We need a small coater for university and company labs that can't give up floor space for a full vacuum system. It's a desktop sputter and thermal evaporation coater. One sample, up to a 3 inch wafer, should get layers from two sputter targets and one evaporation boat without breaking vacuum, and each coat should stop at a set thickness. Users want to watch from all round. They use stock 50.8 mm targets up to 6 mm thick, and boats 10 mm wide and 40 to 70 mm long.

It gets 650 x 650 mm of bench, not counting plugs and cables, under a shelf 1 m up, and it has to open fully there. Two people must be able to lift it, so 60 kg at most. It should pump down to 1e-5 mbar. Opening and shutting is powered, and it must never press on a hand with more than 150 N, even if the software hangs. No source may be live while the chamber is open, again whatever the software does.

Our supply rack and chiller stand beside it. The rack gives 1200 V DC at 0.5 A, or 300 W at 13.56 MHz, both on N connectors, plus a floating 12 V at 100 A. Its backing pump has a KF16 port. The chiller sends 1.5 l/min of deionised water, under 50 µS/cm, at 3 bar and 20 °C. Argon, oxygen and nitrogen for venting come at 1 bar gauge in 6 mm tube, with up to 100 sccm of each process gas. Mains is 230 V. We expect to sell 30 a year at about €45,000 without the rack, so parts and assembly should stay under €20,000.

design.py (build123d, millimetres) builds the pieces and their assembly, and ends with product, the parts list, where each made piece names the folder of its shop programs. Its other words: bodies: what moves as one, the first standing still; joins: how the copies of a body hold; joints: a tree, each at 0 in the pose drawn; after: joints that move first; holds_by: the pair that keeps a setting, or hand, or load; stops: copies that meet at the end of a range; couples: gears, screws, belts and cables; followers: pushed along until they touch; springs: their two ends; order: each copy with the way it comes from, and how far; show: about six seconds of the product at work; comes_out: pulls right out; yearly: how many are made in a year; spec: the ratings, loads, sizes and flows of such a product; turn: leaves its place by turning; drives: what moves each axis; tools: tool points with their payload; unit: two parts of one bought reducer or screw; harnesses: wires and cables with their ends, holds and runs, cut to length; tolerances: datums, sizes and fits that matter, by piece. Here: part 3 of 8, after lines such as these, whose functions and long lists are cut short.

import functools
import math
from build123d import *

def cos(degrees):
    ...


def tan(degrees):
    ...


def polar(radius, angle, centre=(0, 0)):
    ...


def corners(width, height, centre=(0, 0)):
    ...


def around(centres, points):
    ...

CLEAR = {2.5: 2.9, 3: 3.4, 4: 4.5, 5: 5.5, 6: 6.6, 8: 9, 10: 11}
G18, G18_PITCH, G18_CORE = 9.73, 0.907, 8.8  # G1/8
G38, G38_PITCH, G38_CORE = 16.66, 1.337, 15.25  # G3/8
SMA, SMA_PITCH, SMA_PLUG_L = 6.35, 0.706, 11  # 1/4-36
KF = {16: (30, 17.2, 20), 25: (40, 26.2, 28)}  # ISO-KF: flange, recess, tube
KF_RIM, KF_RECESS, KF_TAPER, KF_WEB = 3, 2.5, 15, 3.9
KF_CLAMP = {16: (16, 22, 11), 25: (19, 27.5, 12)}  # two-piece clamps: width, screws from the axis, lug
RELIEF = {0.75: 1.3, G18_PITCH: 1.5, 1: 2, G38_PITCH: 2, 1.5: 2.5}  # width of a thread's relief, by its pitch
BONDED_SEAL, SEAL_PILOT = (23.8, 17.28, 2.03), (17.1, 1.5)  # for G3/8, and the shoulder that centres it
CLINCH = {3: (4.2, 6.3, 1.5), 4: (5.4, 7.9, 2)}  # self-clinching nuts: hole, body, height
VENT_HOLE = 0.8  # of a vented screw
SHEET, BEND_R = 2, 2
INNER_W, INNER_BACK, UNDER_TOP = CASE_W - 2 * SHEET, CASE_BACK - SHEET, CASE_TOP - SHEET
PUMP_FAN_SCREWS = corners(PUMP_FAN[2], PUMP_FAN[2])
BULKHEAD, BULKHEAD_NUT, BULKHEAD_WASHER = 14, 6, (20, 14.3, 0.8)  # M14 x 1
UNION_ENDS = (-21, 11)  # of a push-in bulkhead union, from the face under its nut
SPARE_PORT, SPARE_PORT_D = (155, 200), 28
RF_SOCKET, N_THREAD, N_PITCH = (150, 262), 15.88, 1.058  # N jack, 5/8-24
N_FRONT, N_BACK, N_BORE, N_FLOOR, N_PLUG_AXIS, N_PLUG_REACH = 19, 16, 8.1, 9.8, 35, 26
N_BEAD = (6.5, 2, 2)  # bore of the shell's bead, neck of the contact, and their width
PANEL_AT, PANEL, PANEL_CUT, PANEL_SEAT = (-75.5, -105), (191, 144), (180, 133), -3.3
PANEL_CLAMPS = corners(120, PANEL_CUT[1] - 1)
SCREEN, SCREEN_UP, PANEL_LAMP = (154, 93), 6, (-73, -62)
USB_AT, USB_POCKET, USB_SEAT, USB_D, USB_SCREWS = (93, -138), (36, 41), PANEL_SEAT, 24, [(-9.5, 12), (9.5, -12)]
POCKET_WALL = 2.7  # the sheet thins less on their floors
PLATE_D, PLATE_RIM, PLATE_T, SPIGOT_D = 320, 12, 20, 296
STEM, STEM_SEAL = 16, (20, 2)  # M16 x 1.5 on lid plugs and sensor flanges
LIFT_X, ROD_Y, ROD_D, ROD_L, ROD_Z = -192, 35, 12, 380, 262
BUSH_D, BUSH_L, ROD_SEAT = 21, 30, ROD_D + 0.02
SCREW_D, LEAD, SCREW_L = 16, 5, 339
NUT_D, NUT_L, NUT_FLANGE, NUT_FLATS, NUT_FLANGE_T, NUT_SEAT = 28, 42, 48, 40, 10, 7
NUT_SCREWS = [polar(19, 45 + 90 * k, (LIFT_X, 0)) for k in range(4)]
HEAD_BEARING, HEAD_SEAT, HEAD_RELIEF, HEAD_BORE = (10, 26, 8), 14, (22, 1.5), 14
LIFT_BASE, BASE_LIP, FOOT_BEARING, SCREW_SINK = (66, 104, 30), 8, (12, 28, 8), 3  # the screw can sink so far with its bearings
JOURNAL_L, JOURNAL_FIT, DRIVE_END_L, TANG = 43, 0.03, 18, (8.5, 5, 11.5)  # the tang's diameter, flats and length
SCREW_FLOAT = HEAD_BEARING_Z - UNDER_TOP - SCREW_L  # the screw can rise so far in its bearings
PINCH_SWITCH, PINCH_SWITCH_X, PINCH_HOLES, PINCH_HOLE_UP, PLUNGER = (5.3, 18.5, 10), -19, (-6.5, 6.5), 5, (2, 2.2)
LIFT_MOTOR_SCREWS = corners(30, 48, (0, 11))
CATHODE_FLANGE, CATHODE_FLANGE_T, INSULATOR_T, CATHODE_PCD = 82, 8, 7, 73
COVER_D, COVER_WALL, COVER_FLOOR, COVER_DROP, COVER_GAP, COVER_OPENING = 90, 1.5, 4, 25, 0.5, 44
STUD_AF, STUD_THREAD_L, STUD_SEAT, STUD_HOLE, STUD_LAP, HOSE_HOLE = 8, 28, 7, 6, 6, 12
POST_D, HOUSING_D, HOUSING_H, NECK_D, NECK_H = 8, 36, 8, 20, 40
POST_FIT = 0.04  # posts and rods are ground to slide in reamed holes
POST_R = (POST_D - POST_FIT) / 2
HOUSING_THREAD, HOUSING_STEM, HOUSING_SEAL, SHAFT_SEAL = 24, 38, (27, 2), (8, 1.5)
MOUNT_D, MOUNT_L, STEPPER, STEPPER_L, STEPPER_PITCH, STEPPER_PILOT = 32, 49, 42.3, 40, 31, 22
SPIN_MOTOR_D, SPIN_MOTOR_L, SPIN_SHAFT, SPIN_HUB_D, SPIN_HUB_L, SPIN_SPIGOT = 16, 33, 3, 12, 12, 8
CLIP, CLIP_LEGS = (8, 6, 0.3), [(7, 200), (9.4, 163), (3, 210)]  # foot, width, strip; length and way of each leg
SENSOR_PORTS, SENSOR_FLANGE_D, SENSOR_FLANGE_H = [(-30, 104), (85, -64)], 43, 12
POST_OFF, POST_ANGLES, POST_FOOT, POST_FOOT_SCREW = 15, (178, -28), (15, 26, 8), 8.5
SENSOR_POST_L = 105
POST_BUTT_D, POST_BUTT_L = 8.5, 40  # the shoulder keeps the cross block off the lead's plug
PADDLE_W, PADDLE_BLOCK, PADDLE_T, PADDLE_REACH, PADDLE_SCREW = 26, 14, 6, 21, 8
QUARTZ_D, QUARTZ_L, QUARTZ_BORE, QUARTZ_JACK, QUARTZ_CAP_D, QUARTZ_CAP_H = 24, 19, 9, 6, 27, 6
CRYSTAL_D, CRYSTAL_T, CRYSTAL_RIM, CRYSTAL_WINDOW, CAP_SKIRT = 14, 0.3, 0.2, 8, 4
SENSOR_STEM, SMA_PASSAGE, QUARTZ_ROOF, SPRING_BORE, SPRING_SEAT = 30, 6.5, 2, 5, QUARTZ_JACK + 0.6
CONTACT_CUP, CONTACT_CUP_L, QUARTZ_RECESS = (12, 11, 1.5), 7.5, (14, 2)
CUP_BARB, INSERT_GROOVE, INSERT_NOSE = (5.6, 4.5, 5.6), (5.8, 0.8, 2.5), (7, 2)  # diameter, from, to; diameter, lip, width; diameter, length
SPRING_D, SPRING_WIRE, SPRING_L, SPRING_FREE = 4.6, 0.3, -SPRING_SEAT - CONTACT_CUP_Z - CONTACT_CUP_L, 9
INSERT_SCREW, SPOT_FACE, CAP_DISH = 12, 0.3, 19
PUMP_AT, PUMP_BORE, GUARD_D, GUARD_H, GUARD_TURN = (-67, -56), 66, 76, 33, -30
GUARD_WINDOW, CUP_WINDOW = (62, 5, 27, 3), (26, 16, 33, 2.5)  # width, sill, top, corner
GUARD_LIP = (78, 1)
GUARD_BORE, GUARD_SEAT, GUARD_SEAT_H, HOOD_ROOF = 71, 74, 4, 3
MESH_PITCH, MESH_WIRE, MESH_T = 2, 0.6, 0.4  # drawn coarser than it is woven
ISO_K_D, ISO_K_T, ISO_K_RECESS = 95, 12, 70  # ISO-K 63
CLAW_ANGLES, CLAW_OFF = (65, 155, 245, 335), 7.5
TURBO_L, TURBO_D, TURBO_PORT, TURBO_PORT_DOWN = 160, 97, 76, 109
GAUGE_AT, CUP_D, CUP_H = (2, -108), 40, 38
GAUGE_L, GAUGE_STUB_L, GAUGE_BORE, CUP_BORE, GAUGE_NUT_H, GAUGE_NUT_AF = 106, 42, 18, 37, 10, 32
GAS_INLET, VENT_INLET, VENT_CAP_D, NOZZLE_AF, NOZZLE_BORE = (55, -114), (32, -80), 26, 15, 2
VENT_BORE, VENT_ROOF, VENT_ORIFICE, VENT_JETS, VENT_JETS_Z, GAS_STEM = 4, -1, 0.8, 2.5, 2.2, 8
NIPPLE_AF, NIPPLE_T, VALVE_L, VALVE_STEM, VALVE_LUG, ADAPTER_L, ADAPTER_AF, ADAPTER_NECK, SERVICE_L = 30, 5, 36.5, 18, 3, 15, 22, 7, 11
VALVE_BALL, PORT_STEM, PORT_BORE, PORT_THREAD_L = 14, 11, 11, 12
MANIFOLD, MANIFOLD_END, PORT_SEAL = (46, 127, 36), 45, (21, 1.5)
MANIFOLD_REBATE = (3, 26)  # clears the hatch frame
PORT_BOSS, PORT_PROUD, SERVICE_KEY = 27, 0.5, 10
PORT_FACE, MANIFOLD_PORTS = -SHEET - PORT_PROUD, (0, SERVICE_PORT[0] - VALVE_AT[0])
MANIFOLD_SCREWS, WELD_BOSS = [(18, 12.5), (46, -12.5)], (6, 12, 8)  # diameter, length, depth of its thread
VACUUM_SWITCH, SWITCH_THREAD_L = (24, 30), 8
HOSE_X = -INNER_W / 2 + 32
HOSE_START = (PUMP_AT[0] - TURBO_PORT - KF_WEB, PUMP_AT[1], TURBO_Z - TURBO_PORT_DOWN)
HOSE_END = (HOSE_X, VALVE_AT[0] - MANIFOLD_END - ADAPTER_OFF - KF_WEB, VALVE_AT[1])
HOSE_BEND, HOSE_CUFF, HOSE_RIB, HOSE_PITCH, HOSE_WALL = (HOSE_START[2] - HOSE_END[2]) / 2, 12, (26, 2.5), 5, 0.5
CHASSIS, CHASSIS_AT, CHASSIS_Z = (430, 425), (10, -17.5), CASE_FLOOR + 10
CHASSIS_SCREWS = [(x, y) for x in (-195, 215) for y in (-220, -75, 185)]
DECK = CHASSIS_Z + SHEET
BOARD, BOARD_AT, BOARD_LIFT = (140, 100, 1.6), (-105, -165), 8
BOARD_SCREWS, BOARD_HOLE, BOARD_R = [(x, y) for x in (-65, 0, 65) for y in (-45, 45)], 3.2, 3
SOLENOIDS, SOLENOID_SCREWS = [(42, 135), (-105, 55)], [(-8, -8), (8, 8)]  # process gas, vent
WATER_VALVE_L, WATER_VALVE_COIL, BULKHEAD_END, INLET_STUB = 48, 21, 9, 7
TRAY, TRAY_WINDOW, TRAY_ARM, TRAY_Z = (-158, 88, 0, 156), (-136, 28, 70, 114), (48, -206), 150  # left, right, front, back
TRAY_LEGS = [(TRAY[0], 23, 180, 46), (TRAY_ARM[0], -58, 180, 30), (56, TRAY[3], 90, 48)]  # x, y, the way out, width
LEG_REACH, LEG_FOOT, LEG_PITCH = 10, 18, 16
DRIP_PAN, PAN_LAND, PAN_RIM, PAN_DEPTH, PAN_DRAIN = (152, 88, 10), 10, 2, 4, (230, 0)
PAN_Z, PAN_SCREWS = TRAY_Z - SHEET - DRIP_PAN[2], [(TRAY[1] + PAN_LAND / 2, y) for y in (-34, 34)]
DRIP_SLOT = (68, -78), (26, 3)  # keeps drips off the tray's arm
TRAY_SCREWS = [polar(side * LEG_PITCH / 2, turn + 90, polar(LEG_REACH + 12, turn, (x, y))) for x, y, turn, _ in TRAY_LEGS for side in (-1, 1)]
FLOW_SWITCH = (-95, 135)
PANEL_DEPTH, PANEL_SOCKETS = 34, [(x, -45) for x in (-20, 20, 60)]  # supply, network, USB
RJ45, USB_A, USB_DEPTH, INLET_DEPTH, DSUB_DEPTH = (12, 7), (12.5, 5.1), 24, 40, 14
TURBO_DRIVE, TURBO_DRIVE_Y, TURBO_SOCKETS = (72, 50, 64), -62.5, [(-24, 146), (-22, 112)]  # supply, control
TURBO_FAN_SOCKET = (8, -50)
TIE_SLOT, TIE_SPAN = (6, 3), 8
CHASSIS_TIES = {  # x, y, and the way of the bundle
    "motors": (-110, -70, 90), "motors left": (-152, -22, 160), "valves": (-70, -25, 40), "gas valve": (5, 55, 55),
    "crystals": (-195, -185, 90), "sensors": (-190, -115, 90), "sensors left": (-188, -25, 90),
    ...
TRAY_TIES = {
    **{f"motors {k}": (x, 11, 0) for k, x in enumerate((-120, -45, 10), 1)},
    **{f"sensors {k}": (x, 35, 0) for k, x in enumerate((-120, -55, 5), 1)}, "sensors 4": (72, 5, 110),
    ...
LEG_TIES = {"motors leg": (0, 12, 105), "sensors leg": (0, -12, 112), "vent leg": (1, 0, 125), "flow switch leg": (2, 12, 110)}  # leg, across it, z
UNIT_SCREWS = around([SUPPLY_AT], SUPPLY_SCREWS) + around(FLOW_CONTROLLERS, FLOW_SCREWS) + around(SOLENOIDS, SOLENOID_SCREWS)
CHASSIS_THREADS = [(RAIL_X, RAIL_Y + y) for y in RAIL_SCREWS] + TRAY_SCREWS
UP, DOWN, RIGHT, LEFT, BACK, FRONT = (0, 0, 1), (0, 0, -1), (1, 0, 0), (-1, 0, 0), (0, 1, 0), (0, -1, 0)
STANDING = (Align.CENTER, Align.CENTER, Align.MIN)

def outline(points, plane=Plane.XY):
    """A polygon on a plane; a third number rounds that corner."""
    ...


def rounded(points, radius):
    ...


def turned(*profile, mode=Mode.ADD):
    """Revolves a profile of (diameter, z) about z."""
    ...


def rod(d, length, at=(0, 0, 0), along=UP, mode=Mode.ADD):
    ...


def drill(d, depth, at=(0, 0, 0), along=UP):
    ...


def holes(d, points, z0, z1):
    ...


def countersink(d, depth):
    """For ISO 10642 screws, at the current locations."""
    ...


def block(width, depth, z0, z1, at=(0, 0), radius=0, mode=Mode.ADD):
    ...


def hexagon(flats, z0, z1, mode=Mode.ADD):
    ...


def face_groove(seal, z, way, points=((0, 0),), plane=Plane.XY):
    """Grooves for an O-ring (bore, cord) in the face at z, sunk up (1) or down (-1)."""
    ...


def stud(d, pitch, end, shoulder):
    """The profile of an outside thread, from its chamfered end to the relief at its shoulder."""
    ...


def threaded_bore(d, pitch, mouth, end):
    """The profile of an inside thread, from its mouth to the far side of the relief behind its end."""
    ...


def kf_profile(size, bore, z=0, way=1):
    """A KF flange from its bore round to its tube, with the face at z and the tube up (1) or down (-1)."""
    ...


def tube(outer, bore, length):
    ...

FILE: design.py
def make_sample_clip():
    """A bowed leaf that presses on the holder's underside; a sample's edge is pushed under its turned-out lip"""
    foot, width, thickness = CLIP
    inner, outer, under = 4 * thickness, 5 * thickness, [(foot / 2, 0), (-foot / 2, 0)]
    for leg in CLIP_LEGS:
        under.append(polar(*leg, under[-1]))
    ways = [180, 180, *[angle for _, angle in CLIP_LEGS], CLIP_LEGS[-1][1]]
    over = [polar(thickness / cos((b - a) / 2), (a + b) / 2 - 90, p) for p, a, b in zip(under, ways, ways[1:])]
    with BuildPart() as clip:
        section = [(*p, radius) for p, radius in zip(under + over[::-1], (0, inner, outer, inner, 0, 0, outer, inner, outer, 0))]
        extrude(outline(section, Plane.XZ), width / 2, both=True)
        holes(CLEAR[3], [(0, 0)], 0, thickness)
    return clip.part


# ---------------------------------------------------------------- thickness sensors
def make_sensor_flange():
    with BuildPart() as flange:
        turned((SMA_PASSAGE, -SENSOR_STEM), (STEM - 2, -SENSOR_STEM), (STEM, 1 - SENSOR_STEM), (STEM, 0), (SENSOR_FLANGE_D, 0),
               (SENSOR_FLANGE_D, SENSOR_FLANGE_H - 1), (SENSOR_FLANGE_D - 2, SENSOR_FLANGE_H), (SMA, SENSOR_FLANGE_H), (SMA, 0), (SMA_PASSAGE, 0))
        holes(3, [(POST_OFF, -POST_FOOT_SCREW), (POST_OFF, POST_FOOT_SCREW)], SENSOR_FLANGE_H - 6, SENSOR_FLANGE_H)
    return flange.part


def make_sensor_post():
    butt, top = POST_BUTT_D - POST_FIT, SENSOR_POST_L
    with BuildPart() as post:
        turned((0, 0), (butt - 1, 0), (butt, 0.5), (butt, POST_BUTT_L), (2 * POST_R, POST_BUTT_L), (2 * POST_R, top - 0.5), (2 * POST_R - 1, top), (0, top))
    return post.part


def make_post_foot():
    length, width, height = POST_FOOT
    with BuildPart() as foot:
        block(length, width, 0, height, (1, 0))
        holes(POST_BUTT_D, [(0, 0)], 0, height)
        with Locations((0, -POST_FOOT_SCREW, height), (0, POST_FOOT_SCREW, height)):
            countersink(3, height)
        drill(4, length, (0, 0, height / 2), RIGHT)
    return foot.part


def make_sensor_paddle():
    """Clamps on the cross rod (the x axis) and carries the head under its round end."""
    half, top = PADDLE_W / 2, PADDLE_BLOCK / 2
    with BuildPart() as paddle:
        Box(PADDLE_W, PADDLE_BLOCK, PADDLE_BLOCK)
        block(PADDLE_W, PADDLE_REACH, top - PADDLE_T, top, (0, PADDLE_REACH / 2))
        rod(PADDLE_W, PADDLE_T, (0, PADDLE_REACH, top), DOWN)
        drill(POST_D, PADDLE_W, (-half, 0, 0), RIGHT)
        drill(3, top, (0, 0, 0), DOWN)
        with Locations((-PADDLE_SCREW, PADDLE_REACH, top), (PADDLE_SCREW, PADDLE_REACH, top)):
            CounterBoreHole(CLEAR[2.5] / 2, 2.5, 3)
        drill(4, PADDLE_T, (0, PADDLE_REACH, top), DOWN)
    return paddle.part


def make_sensor_body():
    """Top face on z = 0; the cap screws onto its lower end, M24 x 0.75, and a screw in its side keeps the insert in."""
    with BuildPart() as body:
        turned((0, 0), (QUARTZ_D, 0), (QUARTZ_D, 0.5 - QUARTZ_L), (QUARTZ_D - 1, -QUARTZ_L), (QUARTZ_BORE, -QUARTZ_L), (QUARTZ_BORE, -QUARTZ_ROOF), (0, -QUARTZ_ROOF))
        drill(*QUARTZ_RECESS, (0, 0, -QUARTZ_L))
        holes(2.5, [(-PADDLE_SCREW, 0), (PADDLE_SCREW, 0)], -6.5, 0)
        drill(SMA, QUARTZ_D, (0, 0, -QUARTZ_JACK), BACK)
        drill(2.5, QUARTZ_D, (0, 0, -INSERT_SCREW), LEFT)
        drill(5, SPOT_FACE, (-QUARTZ_D / 2, 0, -INSERT_SCREW), RIGHT)
    return body.part


def make_sensor_insert():
    """Guides the contact cup, which snaps in behind the lip of its thin nose, and holds the jack's pin across the end of the spring"""
    d, waist, mouth = QUARTZ_BORE - 0.1, 6.6, QUARTZ_RECESS[1] - QUARTZ_L
    (groove, lip, width), (nose, nose_l) = INSERT_GROOVE, INSERT_NOSE
    with BuildPart() as insert:
        turned((0, -QUARTZ_ROOF), (d, -QUARTZ_ROOF), (d, 1.3 - INSERT_SCREW), (waist, 1.3 - INSERT_SCREW), (waist, -1.3 - INSERT_SCREW), (d, -1.3 - INSERT_SCREW),
               (d, mouth + nose_l), (nose, mouth + nose_l), (nose, mouth), (SPRING_BORE, mouth), (SPRING_BORE, -QUARTZ_JACK), (0, -QUARTZ_JACK))
        drill(groove, width, (0, 0, mouth + lip))
        drill(1.8, QUARTZ_BORE, (0, -QUARTZ_BORE / 2, -QUARTZ_JACK), BACK)
    return insert.part

def make_contact_cup():
    """Touches the crystal near its rim only, and leaves its middle free to swing; its barb keeps it in the head when the cap is off"""
    (d, bore, height), (barb, low, high), stem = CONTACT_CUP, CUP_BARB, SPRING_BORE - 0.2
    with BuildPart() as cup:
        turned((bore, 0), (d, 0), (d, height), (stem, height), (stem, low), (barb, low), (barb, low + 0.3), (stem, high),
               (stem, CONTACT_CUP_L), (0, CONTACT_CUP_L), (0, 0.5), (bore, 0.5))
    return cup.part


def make_contact_spring():
    """From the jack's pin to the contact cup; it presses the crystal on its seat with 0.5 N"""
    return tube(SPRING_D, SPRING_D - 2 * SPRING_WIRE, SPRING_L)


def make_sensor_cap():
    """Floor on z = 0, with a 14.2 crystal seat behind the window."""
    face = CAP_SKIRT - QUARTZ_CAP_H
    with BuildPart() as cap:
        turned((CAP_DISH, face), (QUARTZ_CAP_D - 1.5, face), (QUARTZ_CAP_D, face + 0.75), (QUARTZ_CAP_D, CAP_SKIRT),
               *threaded_bore(QUARTZ_D, 0.75, CAP_SKIRT, RELIEF[0.75]), (CRYSTAL_D + 0.2, 0), (CRYSTAL_D + 0.2, -1), (CRYSTAL_WINDOW, -1), (CRYSTAL_WINDOW, -1.3))
    return cap.part


# ---------------------------------------------------------------- vacuum and gas
def hood_window(width, sill, top, corner):
    return outline(rounded(corners(width, top - sill, (0, (sill + top) / 2)), corner), Plane.XZ)


GUARD_MESH = (GUARD_BORE, 1, GUARD_H - HOOD_ROOF - 0.5)  # bore, lower and upper edge
CUP_MESH = (CUP_BORE, GAUGE_NUT_H + 2, CUP_H - HOOD_ROOF - 0.5)


def mesh_band(bore, low, high, mode=Mode.ADD):
    turned((bore, low), (bore + 2 * MESH_T, low), (bore + 2 * MESH_T, high), (bore, high), mode=mode)


def make_pump_guard():
    """A hood over the pump's port: wire mesh behind its windows keeps splinters and coating out."""
    spigot, foot, (lip, lip_h) = GUARD_SEAT - 0.2, 0.5 - GUARD_SEAT_H, GUARD_LIP
    with BuildPart() as guard:
        turned((GUARD_BORE, foot), (spigot, foot), (spigot, 0), (lip, 0), (lip, lip_h), (GUARD_D, lip_h), (GUARD_D, GUARD_H - 0.5),
               (GUARD_D - 1, GUARD_H), (0, GUARD_H), (0, GUARD_H - HOOD_ROOF), (GUARD_BORE, GUARD_H - HOOD_ROOF))
        mesh_band(*GUARD_MESH, Mode.SUBTRACT)
        extrude(hood_window(*GUARD_WINDOW), GUARD_D, both=True, mode=Mode.SUBTRACT)
    return guard.part


def make_gauge_cup():
    """Slips over the gauge's nut, and shades the gauge from the sources."""
    with BuildPart() as cup:
        turned((CUP_BORE, 0), (CUP_D, 0), (CUP_D, CUP_H - 0.5), (CUP_D - 1, CUP_H), (0, CUP_H), (0, CUP_H - HOOD_ROOF), (CUP_BORE, CUP_H - HOOD_ROOF))
        mesh_band(*CUP_MESH, Mode.SUBTRACT)
        extrude(hood_window(*CUP_WINDOW), CUP_D, mode=Mode.SUBTRACT)
    return cup.part


def make_gauge_nut():
    """Draws the gauge's stub up against its seal"""
    with BuildPart() as part:
        add(tube(CUP_BORE - 0.2, HOUSING_THREAD, GAUGE_NUT_H))
        for side in (-1, 1):  # spanner flats
            block(4, CUP_BORE, GAUGE_NUT_H / 2, GAUGE_NUT_H, (side * (GAUGE_NUT_AF / 2 + 2), 0), mode=Mode.SUBTRACT)
    return part.part


def make_gauge_stub():
    """Shoulder on z = 0, under the plate; a KF25 flange below"""
    with BuildPart() as stub:
        turned(*kf_profile(25, GAUGE_BORE, -GAUGE_STUB_L), (KF[25][2], -6), (HOUSING_D, -6), (HOUSING_D, 0), (HOUSING_THREAD, 0),
               (HOUSING_THREAD, PLATE_T + 10), (HOUSING_THREAD - 2, PLATE_T + 11), (GAUGE_BORE, PLATE_T + 11))
    return stub.part


def make_gas_nozzle():
    with BuildPart() as nozzle:
        turned((NOZZLE_BORE, -GAS_STEM), *stud(G18, G18_PITCH, -GAS_STEM, 0), (NOZZLE_AF + 3, 0), (NOZZLE_AF + 3, 4), (NOZZLE_AF - 1, 5), (NOZZLE_BORE, 5))
        hexagon(NOZZLE_AF, -GAS_STEM, 5, Mode.INTERSECT)
    return nozzle.part


def make_vent_cap():
    """Spreads the vent gas sideways over the plate; its orifice holds the rise to 12 mbar/s, which the running turbo pump bears."""
    with BuildPart() as cap:
        turned((VENT_BORE, -GAS_STEM), *stud(G18, G18_PITCH, -GAS_STEM, 0), (VENT_CAP_D, 0), (VENT_CAP_D, 4.5), (VENT_CAP_D - 1, 5), (0, 5),
               (0, VENT_ROOF), (VENT_BORE, VENT_ROOF))
        drill(VENT_JETS, VENT_CAP_D, (-VENT_CAP_D / 2, 0, VENT_JETS_Z), RIGHT)
        holes(VENT_ORIFICE, [(0, 0)], VENT_ROOF, VENT_JETS_Z)
    return cap.part


def make_manifold():
    """Behind the left wall (x = 0): joins the ball valve (on y = 0), the service port, the vacuum switch and the turbo pump's hose"""
    width, length, height = MANIFOLD
    bore_x, service = HOSE_X + INNER_W / 2, MANIFOLD_PORTS[1]
    with BuildPart() as manifold:
        block(width, length, -height / 2, height / 2, (width / 2, length / 2 - MANIFOLD_END))
        block(*MANIFOLD_REBATE, -height / 2, height / 2, (MANIFOLD_REBATE[0] / 2, MANIFOLD_REBATE[1] / 2 - MANIFOLD_END), mode=Mode.SUBTRACT)
        drill(G38_CORE, MANIFOLD_END + service, (bore_x, -MANIFOLD_END, 0), BACK)
        drill(G38, PORT_THREAD_L, (bore_x, -MANIFOLD_END, 0), BACK)
        for d, depth in ((G18, SWITCH_THREAD_L), (G18_CORE, length - MANIFOLD_END - service)):
            drill(d, depth, (bore_x, length - MANIFOLD_END, 0), FRONT)
        for y in MANIFOLD_PORTS:  # bosses through the wall, so that the fittings seal on machined metal
            rod(PORT_BOSS, -PORT_FACE, (0, y, 0), LEFT)
            drill(G38, PORT_THREAD_L, (PORT_FACE, y, 0), RIGHT)
            drill(G38_CORE, bore_x + 8, (0, y, 0), RIGHT)
        for place in MANIFOLD_SCREWS:
            drill(WELD_BOSS[0] + 2, WELD_BOSS[1] + 1, (0, *place), RIGHT)
            drill(CLEAR[4], width, (0, *place), RIGHT)
    return manifold.part


def piloted_stem(shoulder, way):
    """The profile of a G3/8 stem that points up (1) or down (-1), from its end to the pilot that centres its bonded seal."""
    d, length = SEAL_PILOT
    return [*stud(G38, G38_PITCH, shoulder + way * PORT_STEM, shoulder + way * length), (d, shoulder + way * length), (d, shoulder)]


def kf_adapter(size, length, bore, stem, *body):
    """A KF flange on a G3/8 stem; its shoulder lies on z = 0."""
    with BuildPart() as adapter:
        turned(*kf_profile(size, bore, length, -1), *body, *stem[::-1], (bore, -PORT_STEM))
    return adapter.part


def make_kf16_adapter():
    body, top = ADAPTER_AF + 3, ADAPTER_L - ADAPTER_NECK
    with BuildPart() as adapter:
        add(kf_adapter(16, ADAPTER_L, PORT_BORE, piloted_stem(0, -1), (KF[16][2], top), (body, top - 1), (body, 0)))
        with PolarLocations(ADAPTER_AF / 2, 6):
            Box(3, body, top, align=(Align.MIN, Align.CENTER, Align.MIN), mode=Mode.SUBTRACT)
    return adapter.part


def make_kf25_adapter():
    with BuildPart() as adapter:
        add(kf_adapter(25, SERVICE_L, SERVICE_KEY, stud(G38, G38_PITCH, -PORT_STEM, 0), (KF[25][2], 0)))
        hexagon(SERVICE_KEY + 0.1, -PORT_STEM, SERVICE_L, Mode.SUBTRACT)  # for a hexagon key
        face_groove(PORT_SEAL, 0, 1)
    return adapter.part


def make_valve_nipple():
    """Carries the ball valve on the manifold's boss."""
    top = NIPPLE_T + PORT_STEM
    with BuildPart() as nipple:
        turned((PORT_BORE, -PORT_STEM), *stud(G38, G38_PITCH, -PORT_STEM, 0), (NIPPLE_AF + 5, 0), (NIPPLE_AF + 5, NIPPLE_T - 1.5),
               (NIPPLE_AF - 0.5, NIPPLE_T), *piloted_stem(NIPPLE_T, 1)[::-1], (PORT_BORE, top))
        hexagon(NIPPLE_AF, -PORT_STEM, top, Mode.INTERSECT)
        face_groove(PORT_SEAL, 0, 1)
    return nipple.part


# ---------------------------------------------------------------- controls
ON_LEGS = [Location((x, y, 0), (0, 0, turn)) for x, y, turn, _ in TRAY_LEGS]
ON_CHASSIS_TIES, ON_TRAY_TIES = ({name: Location((x, y, z), (0, 0, turn)) for name, (x, y, turn) in places.items()} for places, z in ((CHASSIS_TIES, DECK), (TRAY_TIES, TRAY_Z)))
ON_TRAY_TIES |= {name: ON_LEGS[k] * Location(Plane((LEG_REACH, across, z), UP, RIGHT)) for name, (k, across, z) in LEG_TIES.items()}


def tie_slots(places):
    """A pair of slots for a cable tie, down through the sheet; the bundle lies along x."""
    with Locations(*places), GridLocations(1, TIE_SPAN, 1, 2):
        Box(*TIE_SLOT, SHEET, align=(Align.CENTER, Align.CENTER, Align.MAX), mode=Mode.SUBTRACT)


def make_chassis():
    """Carries the controls and gas parts, and slides in from the back"""
    with BuildPart() as chassis:
        block(*CHASSIS, CHASSIS_Z, DECK, CHASSIS_AT, 5)
        holes(CLEAR[4], CHASSIS_SCREWS + UNIT_SCREWS, CHASSIS_Z, DECK)
        holes(CLINCH[4][0], CHASSIS_THREADS, CHASSIS_Z, DECK)
        holes(4.2, around([BOARD_AT], BOARD_SCREWS), CHASSIS_Z, DECK)  # for clinch standoffs
        tie_slots(ON_CHASSIS_TIES.values())
    return chassis.part


def make_harness_tray():
    """Stands on the chassis on three legs, and carries wires and hoses midway between it and the base plate"""
    (left, right, front, back), (x0, x1, y0, y1) = TRAY, TRAY_WINDOW
    under, inside, toe, half = TRAY_Z - SHEET, LEG_REACH - SHEET, LEG_REACH + LEG_FOOT, DRIP_PAN[1] / 2
    leg = [(0, TRAY_Z), (0, under), (inside, under, BEND_R), (inside, DECK, BEND_R + SHEET), (toe, DECK), (toe, DECK + SHEET),
           (LEG_REACH, DECK + SHEET, BEND_R), (LEG_REACH, TRAY_Z, BEND_R + SHEET)]
    with BuildPart() as tray:
        tab = rounded([(right, -half), (right + PAN_LAND, -half), (right + PAN_LAND, half), (right, half)], 3)
        plan = [(left, front), (TRAY_ARM[0], front, 5), (*TRAY_ARM, 5), (right, TRAY_ARM[1], 5), *tab, (right, back, 5), (left, back, 5)]
        extrude(outline(plan, Plane.XY.offset(under)), SHEET)
        extrude(outline(rounded([(x0, y0), (x1, y0), (x1, y1), (x0, y1)], 5), Plane.XY.offset(under)), SHEET, mode=Mode.SUBTRACT)
        for place, (*_, width) in zip(ON_LEGS, TRAY_LEGS):
            extrude(place * outline(leg, Plane.XZ.offset(-width / 2)), width)
        holes(CLEAR[4], TRAY_SCREWS, DECK, DECK + SHEET)
        holes(CLEAR[4], around([FLOW_SWITCH], SOLENOID_SCREWS) + PAN_SCREWS, under, TRAY_Z)
        block(*DRIP_SLOT[1], under, TRAY_Z, DRIP_SLOT[0], mode=Mode.SUBTRACT)
        tie_slots(ON_TRAY_TIES.values())
    return tray.part


def pan_well():
    length, width, _ = DRIP_PAN
    return outline(rounded(corners(length - PAN_LAND - PAN_RIM, width - 2 * PAN_RIM, (TRAY[1] + (length + PAN_LAND - PAN_RIM) / 2, 0)), 7))


def make_drip_pan():
    """Lies between the second electrode's water joints and the controller, and drains through the floor"""
    length, width, height = DRIP_PAN
    with BuildPart() as pan:
        block(length, width, 0, height, (TRAY[1] + length / 2, 0), 3)
        extrude(Pos(0, 0, height) * pan_well(), -PAN_DEPTH, mode=Mode.SUBTRACT)
        holes(4, PAN_SCREWS, 0, height)
        holes(G18, [PAN_DRAIN], 0, height)
    return pan.part


def make_drive_board():
    """Three stepper drivers, two motor bridges, valve drivers and two crystal oscillators"""
    with BuildPart() as board:
        block(*BOARD[:2], 0, BOARD[2], radius=BOARD_R)
        holes(BOARD_HOLE, BOARD_SCREWS, 0, BOARD[2])
    return board.part


# ---------------------------------------------------------------- standard parts
KEYS = {2.5: 2, 3: 2.5, 4: 3, 5: 4, 6: 5, 8: 6}
SMALL_KEYS = {2.5: 1.5, 3: 2, 4: 2.5, 5: 3, 6: 4}
CAP_HEADS = {2.5: 4.5, 3: 5.5, 4: 7, 5: 8.5, 6: 10, 8: 13}


@functools.cache
def cap_screw(d, length):
    """ISO 4762"""
    with BuildPart() as screw:
        turned((0, -length), (0.76 * d, -length), (d, 0.12 * d - length), (d, 0), (CAP_HEADS[d], 0), (CAP_HEADS[d], 0.9 * d), (0.9 * CAP_HEADS[d], d), (0, d))
        hexagon(KEYS[d], 0.45 * d, d, Mode.SUBTRACT)
    return screw.part


@functools.cache
def button_screw(d, length):
    """ISO 7380"""
    with BuildPart() as screw:
        turned((0, -length), (0.76 * d, -length), (d, 0.12 * d - length), (d, 0), (1.9 * d, 0), (1.9 * d, 0.1 * d), (1.3 * d, 0.55 * d, 0.5 * d), (0, 0.55 * d))
        hexagon(SMALL_KEYS[d], 0.22 * d, d, Mode.SUBTRACT)
    return screw.part


@functools.cache
def sunk_screw(d, length):
    """ISO 10642"""
    with BuildPart() as screw:
        turned((0, -length), (0.8 * d, -length), (d, 0.1 * d - length), (d, -0.62 * d), (2.24 * d, 0), (0, 0))
        hexagon(SMALL_KEYS[d], -0.44 * d, 0, Mode.SUBTRACT)
    return screw.part


@functools.cache
def set_screw(d, length):
    """ISO 4026"""
    with BuildPart() as screw:
        turned((0, -length), (0.76 * d, -length), (d, 0.12 * d - length), (d, 0), (0, 0))
        hexagon(d / 2, -0.48 * d, 0, Mode.SUBTRACT)
    return screw.part


def vented(screw):
    """Drilled through, so that its blind hole traps no air in the vacuum"""
    with BuildPart() as part:
        add(screw)
        Hole(VENT_HOLE / 2)
    return part.part


def tapping_screw(d, length):
    with BuildPart() as screw:
        turned((0, -length), (0.2 * d, -length), (d, 0.8 * d - length), (d, 0), (1.9 * d, 0), (1.9 * d, 0.83 * d, 0.35 * d), (0, 0.83 * d))
        for width, depth in ((d, 0.2 * d), (0.2 * d, d)):
            block(width, depth, 0.38 * d, d, mode=Mode.SUBTRACT)
    return screw.part


@functools.cache
def nut(d, flats, height):
    bevel = 0.062 * flats
    with BuildPart() as part:
        hexagon(flats, 0, height)
        turned((d, 0), (0.98 * flats, 0), (1.2 * flats, bevel), (1.2 * flats, height - bevel), (0.98 * flats, height), (d, height), mode=Mode.INTERSECT)
    return part.part


def o_ring(bore, cord):
    with BuildPart() as ring:
        Torus((bore + cord) / 2, cord / 2)
    return ring.part


def inner_ring(bore, outside, width):
    return tube(bore + 0.32 * (outside - bore), bore, width)


def outer_ring(bore, outside, width):
    with BuildPart() as ring:
        rod(outside, width)
        chamfer(ring.edges().filter_by(GeomType.CIRCLE), 0.3)
        drill(bore + 0.32 * (outside - bore) + 0.45, width)
    return ring.part


def make_e_clip():
    """DIN 6799, 7"""
    with BuildPart() as clip:
        add(tube(14, 7, 0.9))
        extrude(outline([(0, -2.9), (8, -3.1), (8, 3.1), (0, 2.9)]), 0.9, mode=Mode.SUBTRACT)
    return clip.part


def clinch_nut(d):
    shank, body, height = CLINCH[d]
    with BuildPart() as part:
        turned((d, -0.9), (shank, -0.9), (shank, 0), (body, 0), (body, height), (d, height))
    return part.part


def make_screw_insulator():
    """Its collar, and its lap into the cathode's insulator, each give 7 mm of creepage; 1250 V asks 6.3 on ceramic and PTFE"""
    d, length = STUD_HOLE - 0.1, CATHODE_FLANGE_T + STUD_LAP
    with BuildPart() as bush:
        turned((4.1, -STUD_SEAT), (8.5, -STUD_SEAT), (8.5, 0), (d, 0), (d, length), (4.1, length))
    return bush.part


def make_hole_plug():
    with BuildPart() as plug:
        d = SPARE_PORT_D
        turned((0, 0), (d - 3, 0), (d - 3, -7), (d - 1, -7), (d + 1, -SHEET - 0.6), (d - 0.1, -SHEET), (d - 0.1, 0), (d + 5, 0), (d + 5, 1.5, 1), (0, 1.5))
        with Locations((0, 0, -4)), PolarLocations(d / 2, 6):
            Box(8, 2.5, 7, mode=Mode.SUBTRACT)
    return plug.part


# ---------------------------------------------------------------- bought units
def make_ball_screw():
    """The shoulder that rests on the foot bearing lies on z = 0; both journals slide in their bearings."""
    (tang, flats, tang_l), journal, end = TANG, FOOT_BEARING[0] - JOURNAL_FIT, -JOURNAL_L - DRIVE_END_L
    with BuildPart() as groove:
        with BuildLine():
            Helix(LEAD, LEAD, SCREW_D / 2 + 0.3)
        with BuildSketch(Plane.XZ), Locations((SCREW_D / 2 + 0.3, 0)):
            Circle(1.7)
        sweep(is_frenet=True)
    with BuildPart() as screw:
        Cylinder(SCREW_D / 2, SCREW_L, align=STANDING, rotation=(0, 0, 90))
        with Locations(*[(0, 0, 4 + LEAD * k) for k in range(SCREW_L // LEAD - 1)]):
            add(groove.part, mode=Mode.SUBTRACT)
        turned((0, 0), (journal, 0), (journal, -JOURNAL_L), (10, -JOURNAL_L), (10, end + tang_l), (tang, end + tang_l), (tang, end), (0, end))
        for side in (-1, 1):
            block(tang, 4, end, end + tang_l, (0, side * (flats / 2 + 2)), mode=Mode.SUBTRACT)
        rod(HEAD_BEARING[0] - JOURNAL_FIT, SCREW_FLOAT + HEAD_BEARING[2], (0, 0, SCREW_L))
    return screw.part


def make_ball_nut():
    """The flange's seat on z = 0."""
    with BuildPart() as part:
        rod(NUT_FLANGE, NUT_FLANGE_T, along=DOWN)
        block(NUT_FLATS, NUT_FLANGE, -NUT_FLANGE_T, 0, mode=Mode.INTERSECT)
        turned((0, 0), (NUT_D, 0), (NUT_D, NUT_L - NUT_FLANGE_T - 0.8), (NUT_D - 1.6, NUT_L - NUT_FLANGE_T), (0, NUT_L - NUT_FLANGE_T))
        holes(CLEAR[5], [(x - LIFT_X, y) for x, y in NUT_SCREWS] + [(0, -19), (0, 19)], -NUT_FLANGE_T, 0)
        drill(SCREW_D + 0.4, NUT_L, (0, 0, -NUT_FLANGE_T))
        drill(22, 1, (0, 0, NUT_L - NUT_FLANGE_T), DOWN)  # seat of the wiper
        drill(4, 6, (-NUT_FLATS / 2, 0, -NUT_FLANGE_T / 2), RIGHT)  # oil hole
    return part.part


def make_guide_bush():
    """LM12UU, for a hardened 12 h6 rod. The chamber overhangs too far for a sliding bush."""
    with BuildPart() as bush:
        add(tube(BUSH_D, ROD_D + 0.04, BUSH_L))
        for z in (3.5, BUSH_L - 4.8):
            turned((BUSH_D - 1, z), (BUSH_D, z), (BUSH_D, z + 1.3), (BUSH_D - 1, z + 1.3), mode=Mode.SUBTRACT)
        for z in (0, BUSH_L - 1):  # the wiper at each end lies back
            holes(BUSH_D - 2.5, [(0, 0)], z, z + 1)
    return bush.part


def make_pinch_switch():
    """The plunger's face of the case on z = 0."""
    thickness, length, height = PINCH_SWITCH
    with BuildPart() as switch:
        block(thickness, length, 0, height)
        drill(PLUNGER[0] + 0.1, 3 + PLUNGER[1])
        for y in PINCH_HOLES:
            drill(3.2, thickness, (-thickness / 2, y, PINCH_HOLE_UP), RIGHT)
    return switch.part


def make_pinch_plunger():
    d, proud = PLUNGER
    with BuildPart() as plunger:
        turned((0, -proud), (d, -proud, 0.7), (d, 3), (0, 3))
    return plunger.part


def make_lift_motor():
    """Worm gear motor: mounting face on z = 0, the motor and its encoder toward +y."""
    with BuildPart() as motor:
        block(40, 58, -33, 0, (0, 11), 3)
        rod(13, 1)
        rod(31.5, 52, (0, 40, -16.5), BACK)
        rod(28, 12, (0, 92, -16.5), BACK)
        drill(8.1, 31, (0, 0, 1), DOWN)
        holes(4, LIFT_MOTOR_SCREWS, -6, 0)
    return motor.part


def motor_shaft(d, inside, outside, flat, flat_length):
    with BuildPart() as shaft:
        rod(d, inside + outside, (0, 0, -inside))
        block(d, d, outside - flat_length, outside, (flat, 0), mode=Mode.SUBTRACT)
    return shaft.part


def make_stepper():
    with BuildPart() as motor:
        block(STEPPER, STEPPER, -STEPPER_L, 0)
        turned((0, 0), (54, 0), (54, -8), (50, -8), (50, 9 - STEPPER_L), (54, 9 - STEPPER_L), (54, -STEPPER_L), (0, -STEPPER_L), mode=Mode.INTERSECT)
        rod(STEPPER_PILOT, 2)
        block(6, 16, -STEPPER_L, 8 - STEPPER_L, (STEPPER / 2 + 3, 0))  # socket
        drill(5.1, 32, (0, 0, 2), DOWN)
        holes(3, corners(STEPPER_PITCH, STEPPER_PITCH), -4.5, 0)
    return motor.part


def make_spin_motor():
    """Output face on z = 0, the body below."""
    with BuildPart() as motor:
        turned((3.1, 0), (SPIN_MOTOR_D - 0.02, 0), (SPIN_MOTOR_D - 0.02, -SPIN_MOTOR_L), (9, -SPIN_MOTOR_L), (9, -SPIN_MOTOR_L - 2),
               (0, -SPIN_MOTOR_L - 2), (0, -8), (3.1, -8))
    return motor.part


def proximity_sensor(length):
    """M8 x 1, sensing face on z = 0, the cable's end above."""
    with BuildPart() as sensor:
        turned((0, 0), (8, 0), (8, length), (5, length), (5, length + 3), (0, length + 3))
    return sensor.part


def make_turbo_pump():
    """ISO-K 63 inlet on z = 0, the pump along +z, the KF16 backing port toward +x."""
    backing = Plane((TURBO_PORT, 0, TURBO_PORT_DOWN), UP, FRONT)
    with BuildPart() as pump:
        turned((68, 4.5), (ISO_K_RECESS, 4.5), (ISO_K_RECESS, 0), (ISO_K_D, 0), (ISO_K_D, ISO_K_T), (ISO_K_D - 5, ISO_K_T), (ISO_K_D - 5, ISO_K_T - 2),
               (ISO_K_D - 15, ISO_K_T - 2), (ISO_K_D - 15, ISO_K_T), (76, ISO_K_T), (76, TURBO_L / 2), (TURBO_D, TURBO_L / 2), (TURBO_D, TURBO_L),
               (0, TURBO_L), (0, TURBO_L - 30), (10.1, TURBO_L - 30), (10.1, TURBO_L / 2), (68, TURBO_L / 2))
        block(*TURBO_DRIVE[:2], TURBO_L - 2 - TURBO_DRIVE[2], TURBO_L - 2, (0, TURBO_DRIVE_Y), 3)  # drive electronics, with its sockets
        for (x, z), height in zip(TURBO_SOCKETS, (12, 31)):
            block(12, 4, z - height / 2, z + height / 2, (x, TURBO_DRIVE_Y - TURBO_DRIVE[1] / 2))
        block(8, 6, TURBO_L - 2, TURBO_L, TURBO_FAN_SOCKET)
        holes(4, PUMP_FAN_SCREWS, TURBO_L - 7, TURBO_L)
        port = [*kf_profile(16, 16), (KF[16][2], 40), (16, 40)]
        revolve(outline([(d / 2, z) for d, z in port], backing), Axis(backing.origin, RIGHT))
        drill(16, 58, backing.origin, LEFT)
        drill(12, TURBO_PORT_DOWN - TURBO_L / 2, (25, 0, TURBO_L / 2))
    return pump.part


def make_turbo_rotor():
    with BuildPart() as rotor:
        turned((0, 12), (27, 12), (27, TURBO_L / 2 - 0.2), (10, TURBO_L / 2 - 0.2), (10, TURBO_L - 30), (0, TURBO_L - 30))
        with Locations(*[Rot(0, 0, 30 * k + 10 * row) * Pos(22.4, 0, 18 + 19 * row) * Rot(40, 0, 0) for row in range(3) for k in range(12)]):
            Box(21, 7.5, 1.5)
    return rotor.part


def centring_ring(lip, bore, seal_bore, seal_width):
    """With its O-ring, as squeezed."""
    web, outer = KF_WEB / 2, seal_bore + 2 * seal_width
    with BuildPart() as ring:
        turned((bore, -4), (lip, -4), (lip, -web), (outer, -web, 1.6), (outer, web, 1.6), (lip, web), (lip, 4), (bore, 4))
    return ring.part


def make_claw():
    """The flange's rim on x = 0, the plate on z = 0."""
    back = KF_WEB + ISO_K_T
    with BuildPart() as claw:
        section = [(-6.5, back - 2), (-4.4, back - 2), (-4.4, back + 0.3), (0.8, back + 0.3), (0.8, 0), (CLAW_OFF + 8, 0), (CLAW_OFF + 8, back + 7), (-6.5, back + 7)]
        extrude(outline(section, Plane.XZ), 12, both=True)
        block(48, 24, 0, back + 7, (CLAW_OFF + 8 - 24, 0), 10, Mode.INTERSECT)
        holes(8.6, [(CLAW_OFF, 0)], 0, back + 7)
    return claw.part


def kf_clamp_half(size):
    """One of two like halves; its screw, at +y, goes into the other's lug."""
    flange, _, pipe = KF[size]
    width, screw, lug = KF_CLAMP[size]
    flank = [(d, KF_WEB / 2 + KF_RIM + (flange - d) / 2 * tan(KF_TAPER)) for d in (pipe + 4, flange + 3)]
    with BuildPart() as half:
        turned((0, -width / 2), (flange + 15, -width / 2, 3), (flange + 15, width / 2, 3), (0, width / 2))
        block(2 * lug, 2 * screw + 14, -width / 2, width / 2, radius=3)
        turned((0, -width), (pipe + 4, -width), *[(d, -z) for d, z in flank], *flank[::-1], (pipe + 4, width), (0, width), mode=Mode.SUBTRACT)
        split(bisect_by=Plane.YZ.offset(0.5))
        drill(CLEAR[4], lug, (0, screw, 0), RIGHT)
        drill(7.5, lug, (lug - 4, screw, 0), RIGHT)
        drill(4, lug + 4, (0, -screw, 0), RIGHT)
    return half.part


def make_kf25_blank():
    with BuildPart() as blank:
        profile = kf_profile(25, 0)
        turned(*profile, (0, profile[-1][1]))
    return blank.part


def make_vacuum_gauge():
    """KF25 face on z = 0, the head above."""
    with BuildPart() as gauge:
        turned(*kf_profile(25, 24), (KF[25][2], 30), (63, 30, 2), (63, GAUGE_L, 2), (0, GAUGE_L), (0, 28), (24, 28))
        block(*RJ45, GAUGE_L - 13, GAUGE_L, mode=Mode.SUBTRACT)
    return gauge.part


def wire_mesh(bore, low, high, window, turns):
    """A strip, cut on the bias and rolled, that springs out into the recess in a hood's bore; its meshes are drawn only behind the windows"""
    width, sill, top, _ = window
    rise, opening = MESH_PITCH * cos(45), MESH_PITCH - MESH_WIRE
    step = math.degrees(2 * rise / bore)
    columns, rows = int(math.degrees(math.asin(width / bore)) / step), int((top - sill) / 2 / rise)
    meshes = [(turn + k * step, (sill + top) / 2 + j * rise) for turn in turns for k in range(-columns, columns + 1) for j in range(k % 2 - rows, rows + 1, 2)]
    with BuildPart() as mesh:
        mesh_band(bore, low, high - 0.2)
        block(2, 1, low, high, (bore / 2, 0), mode=Mode.SUBTRACT)  # its open seam
        with Locations(*[Rot(0, 0, turn) * Pos(0, -bore / 2, z) * Rot(0, 45, 0) for turn, z in meshes]):
            Box(opening, 2, opening, mode=Mode.SUBTRACT)
    return mesh.part

def make_foreline_hose():
    """From the turbo pump's port, down and back to the manifold."""
    (x0, y0, z0), (x1, y1, z1), (rib_d, rib_w) = HOSE_START, HOSE_END, HOSE_RIB
    with BuildPart() as end:
        turned(*kf_profile(16, 16), (KF[16][2], HOSE_CUFF), (16, HOSE_CUFF))
    with BuildPart() as rib:
        turned((15, -rib_w / 2), (rib_d, -rib_w / 2, 1), (rib_d, rib_w / 2, 1), (15, rib_w / 2))
    with BuildPart() as hose:
        with BuildLine() as path:
            first = Line((x0 - HOSE_CUFF, y0, z0), (x1 + HOSE_BEND, y0, z0))
            down = TangentArc(first @ 1, (x1, y0, (z0 + z1) / 2), tangent=first % 1)
            back = TangentArc(down @ 1, (x1, y0 + HOSE_BEND, z1), tangent=down % 1)
            Line(back @ 1, (x1, y1 - HOSE_CUFF, z1))
        with BuildSketch(Plane(first @ 0, z_dir=LEFT)):
            Circle(8.5 + HOSE_WALL)
            Circle(8.5, mode=Mode.SUBTRACT)
        sweep()
        stations = [(edge, (k + 0.5) / count) for edge in path.edges() for count in [int(edge.length / HOSE_PITCH)] for k in range(count)]
        with Locations(*[Plane(edge @ u, z_dir=edge % u) for edge, u in stations]):
            add(rib.part)
            Cylinder(rib_d / 2 - HOSE_WALL, rib_w - 2 * HOSE_WALL, mode=Mode.SUBTRACT)
        with Locations(Plane(HOSE_START, z_dir=LEFT), Plane(HOSE_END, z_dir=FRONT)):
            add(end.part)
    return hose.part


def make_valve_body():
    """G3/8 at both ends, along z; the stem toward +y."""
    with BuildPart() as body:
        turned((0, 0), (23, 0), (23, 2), (21.5, 3), (21.5, VALVE_L), (0, VALVE_L))
        add(Pos(0, 0, VALVE_L - 12) * nut(G38, ADAPTER_AF, 12))
        rod(14, 14, (0, 0, VALVE_STEM), BACK)
        extrude(outline([(9, VALVE_STEM + 6.5), (17, VALVE_STEM + 6.5), (17, VALVE_STEM + 12, 2), (9, VALVE_STEM + 12)], Plane.YZ), VALVE_LUG / 2, both=True)  # stop lug
        turned((0, 0), (G38, 0), (G38, 10), (8, 10), (8, VALVE_L - 10), (G38, VALVE_L - 10), (G38, VALVE_L), (0, VALVE_L), mode=Mode.SUBTRACT)
        drill(8.1, 14, (0, 14, VALVE_STEM), FRONT)
        drill(12.1, 4, (0, 14, VALVE_STEM), FRONT)
        with Locations((0, 0, VALVE_STEM)):
            Sphere(VALVE_BALL / 2 + 0.05, mode=Mode.SUBTRACT)
    return body.part


def make_valve_handle():
    """With stem and ball, on z; the lever and the ball's bore lie along x, and a quarter of the skirt is cut away for the stop lug."""
    with BuildPart() as skirt:
        turned((11, 14.5), (18, 14.5), (18, 18.5), (11, 22))
        block(12, 12, 14, 17.5, (6 - VALVE_LUG / 2, 6 - VALVE_LUG / 2), mode=Mode.SUBTRACT)
    with BuildPart() as handle:
        Sphere(VALVE_BALL / 2)
        turned((0, 0), (8, 0), (8, 10.1), (12, 10.1), (12, 18), (15, 18), (14, 28, 2), (6.5, 28), (6.5, 26), (5.5, 26), (5.5, 28, 1), (0, 28))
        add(skirt.part)
        extrude(outline([(5, 19), (22, 18, 1.5), (22, 31, 2.5), (5, 27.5)], Plane.XZ), 2.5, both=True)
        hexagon(2, 26.5, 28, Mode.SUBTRACT)
        drill(8, VALVE_BALL + 2, (-VALVE_BALL / 2 - 1, 0, 0), RIGHT)
    return handle.part


def bulkhead_union():
    """Push-in, for 6 mm tube; the sheet's face under its nut on z = 0."""
    back, front = UNION_ENDS
    with BuildPart() as union:
        turned((0, back), (10, back), (10, -18), (12, -18), (12, -6), (BULKHEAD, -6), (BULKHEAD, 8), (9, 8), (9, 9.5), (12, 9.5), (12, front, 0.5), (0, front))
        hexagon(17, -SHEET - 5, -SHEET)
        turned((0, back), (6, back), (6, -6), (4, -6), (4, -4), (6, -4), (6, front), (0, front), mode=Mode.SUBTRACT)
    return union.part


def water_bulkhead(hexagons):
    """Hexagons (flats, length) from the wall outward, then a knurled nut for 6 x 4 tube; push-in inside."""
    z = 0
    with BuildPart() as union:
        for flats, length in hexagons:
            add(Pos(0, 0, z) * nut(8, flats, length))
            z += length + 1
        turned((0, -20), (10, -20), (10, -17), (12, -17), (12, -9), (BULKHEAD, -9), (BULKHEAD, 0), (10, 0), (10, z + 0.5), (12.5, z + 0.5),
               (12.5, z + 8), (9, z + 8), (9, z + 13), (0, z + 13))
        with Locations((0, 0, z + 0.5)), PolarLocations(6.25, 30):
            Box(0.6, 0.6, 7.5, rotation=(0, 0, 45), align=STANDING, mode=Mode.SUBTRACT)
        add(Pos(0, 0, z + 8) * nut(8, 11, 4.5))
        turned((0, -20), (6, -20), (6, -5), (4, -5), (4, z + 5), (6, z + 5), (6, z + 13), (0, z + 13), mode=Mode.SUBTRACT)
    return union.part


def make_water_inlet():
    """With a strainer; inside it ends in a G1/8 stub for the water valve"""
    with BuildPart() as inlet:
        add(water_bulkhead([(16, 26), (14, 6)]))
        split(bisect_by=Plane.XY.offset(-BULKHEAD_END))
        add(Pos(0, 0, -BULKHEAD_END - INLET_STUB) * tube(G18, 6, INLET_STUB))
    return inlet.part


def make_water_valve():
    """From its swivel nut on z = 0 to a push-in end; the coil toward +y."""
    with BuildPart() as valve:
        hexagon(14, 0, 8)
        rod(12, WATER_VALVE_L)
        block(20, 22, WATER_VALVE_COIL - 12, WATER_VALVE_COIL + 12)
        block(22, 22, WATER_VALVE_COIL - 11, WATER_VALVE_COIL + 11, (0, 22), 2)
        turned((0, 0), (G18, 0), (G18, 8), (4, 8), (4, WATER_VALVE_L - 14), (6, WATER_VALVE_L - 14), (6, WATER_VALVE_L), (0, WATER_VALVE_L), mode=Mode.SUBTRACT)
    return valve.part


def make_push_in():
    """G1/8 for 6 mm tube, with its own sealing ring."""
    with BuildPart() as fitting:
        hexagon(13, 0, 5)
        turned((0, -6), (G18, -6), (G18, 0), (11.8, 0), (11.8, 16.5), (10, 16.5), (10, 19), (0, 19))
        turned((0, -6), (4.5, -6), (4.5, 2), (6, 2), (6, 19), (0, 19), mode=Mode.SUBTRACT)
    return fitting.part


def make_push_in_elbow():
    """G1/8 swivel elbow; the tube leaves toward +x."""
    with BuildPart() as fitting:
        hexagon(13, 0, 4)
        turned((0, -6), (G18, -6), (G18, 0), (11, 0), (11, 17, 3), (0, 17))
        rod(10.5, 19, (0, 0, 11), RIGHT)
        drill(4.5, 19, (0, 0, -6))
        drill(4, 19, (0, 0, 11), RIGHT)
        drill(6, 15, (19, 0, 11), LEFT)
    return fitting.part


def fan_frame(size, thickness, pitch):
    with BuildPart() as frame:
        for z in (0, thickness - 4):
            block(size, size, z, z + 4, radius=4)
        rod(size - 0.5, thickness)
        drill(size - 3.6, thickness)
        rod(size / 2 - 5, 3, (0, 0, thickness), DOWN)
        for width, depth in ((size - 2, 4), (4, size - 2)):
            block(width, depth, thickness - 3, thickness)
        rod(8, thickness - 6, (0, 0, thickness), DOWN)
        holes(4.3, corners(pitch, pitch), 0, thickness)
    return frame.part


def fan_rotor(size, thickness):
    hub, tip = size / 2 - 5, size / 2 - 3.5
    with BuildPart() as rotor:
        rod(hub, thickness - 6, (0, 0, 2))
        with Locations(*[Rot(0, 0, 360 / 7 * k) * Pos(tip, 0, thickness / 2 - 1) * Rot(45, 0, 0) for k in range(7)]):
            Box(tip - hub / 2 + 3, thickness - 5, 1.2, align=(Align.MAX, Align.CENTER, Align.CENTER))
        drill(8.1, thickness, (0, 0, 6))
    return rotor.part


def make_touch_panel():
    """The frame's back on z = 0."""
    with BuildPart() as panel:
        block(*PANEL, 0, 6, radius=4)
        chamfer(panel.edges().group_by(Axis.Z)[-1], 1.5)
        block(PANEL_CUT[0] - 1, PANEL_CUT[1] - 1, -PANEL_DEPTH, 0, radius=2)
        for mouth, place in zip(((9, 8), RJ45, USB_A), PANEL_SOCKETS):
            block(*mouth, -PANEL_DEPTH, 13 - PANEL_DEPTH, place, mode=Mode.SUBTRACT)
        for place in PANEL_CLAMPS:
            block(8, 5, -19, -13, place, mode=Mode.SUBTRACT)
        block(*SCREEN, 4.5, 6, (0, SCREEN_UP), mode=Mode.SUBTRACT)
        holes(3, [PANEL_LAMP], 5.5, 6)
    return panel.part


def make_touch_screen():
    with BuildPart() as screen:
        block(*SCREEN, 4.5, 5.6, (0, SCREEN_UP))
    return screen.part


def make_panel_clamp():
    """Hooks into the touch panel's side, and presses on the back of the fascia."""
    with BuildPart() as clamp:
        block(12, 7, -18, -8, (0, 3.5))
        block(7.9, 4, POCKET_WALL - 19, POCKET_WALL - 13.1)
        rod(4, 24, (0, 4, 0), DOWN)
    return clamp.part


def make_usb_socket():
    """D-size panel socket; the flange's back on z = 0."""
    with BuildPart() as socket:
        block(26, 31, 0, 2, radius=3.5)
        turned((0, -USB_DEPTH), (USB_D - 0.4, -USB_DEPTH), (USB_D - 0.4, 2.5), (21, 2.5), (21, 2), (0, 2))
        drill(21, 3, (0, 0, -1))
        block(14.5, 7, -1, 1.5)
        block(*USB_A, -9, 1.5, mode=Mode.SUBTRACT)
        block(8.5, 7.8, -USB_DEPTH, 9 - USB_DEPTH, mode=Mode.SUBTRACT)  # USB-B
        block(11, 1.8, -9, 1, (0, 1.1))
        holes(CLEAR[2.5], USB_SCREWS, 0, 2)
    return socket.part


def make_usb_plate():
    """Tapped fixing plate behind a D-size socket."""
    with BuildPart() as plate:
        block(26, 31, 0, 3, radius=3.5)
        drill(USB_D, 3)
        holes(2.5, USB_SCREWS, 0, 3)
    return plate.part


def n_jack(collar):
    """The panel's outer face lies on z = 0, and its hexagon starts at the collar's level."""
    with BuildPart() as socket:
        hexagon(19, collar, collar + 3)
        turned((0, -N_BACK), (9, -N_BACK), (9, -8), (N_THREAD, -8), (N_THREAD, N_FRONT - 2), (14, N_FRONT - 2), (14, N_FRONT), (N_BORE, N_FRONT),
               (N_BORE, N_FLOOR), (3, N_FLOOR), (3, 15), (0, 15))
    return socket.part


def make_cathode_socket():
    """Put through the wall from inside, with its cable on it."""
    return n_jack(-SHEET - 3)


def jack_core(front, mode=Mode.ADD):
    """The room of an N jack's insulator, which a bead of the shell holds captive."""
    bead, half = N_BEAD[0], N_BEAD[2] / 2
    turned((0, -N_BACK), (N_BORE, -N_BACK), (N_BORE, -half), (bead, -half), (bead, half), (N_BORE, half), (N_BORE, front), (0, front), mode=mode)


def make_cover_jack():
    """The shell of the N jack in a cathode's cover."""
    with BuildPart() as jack:
        add(n_jack(0))
        jack_core(N_FRONT, Mode.SUBTRACT)
        split(bisect_by=Plane.XY.offset(-COVER_FLOOR - 1))
    return jack.part


def make_jack_insulator():
    with BuildPart() as insulator:
        jack_core(N_FLOOR)
        add(make_jack_contact(), mode=Mode.SUBTRACT)
    return insulator.part
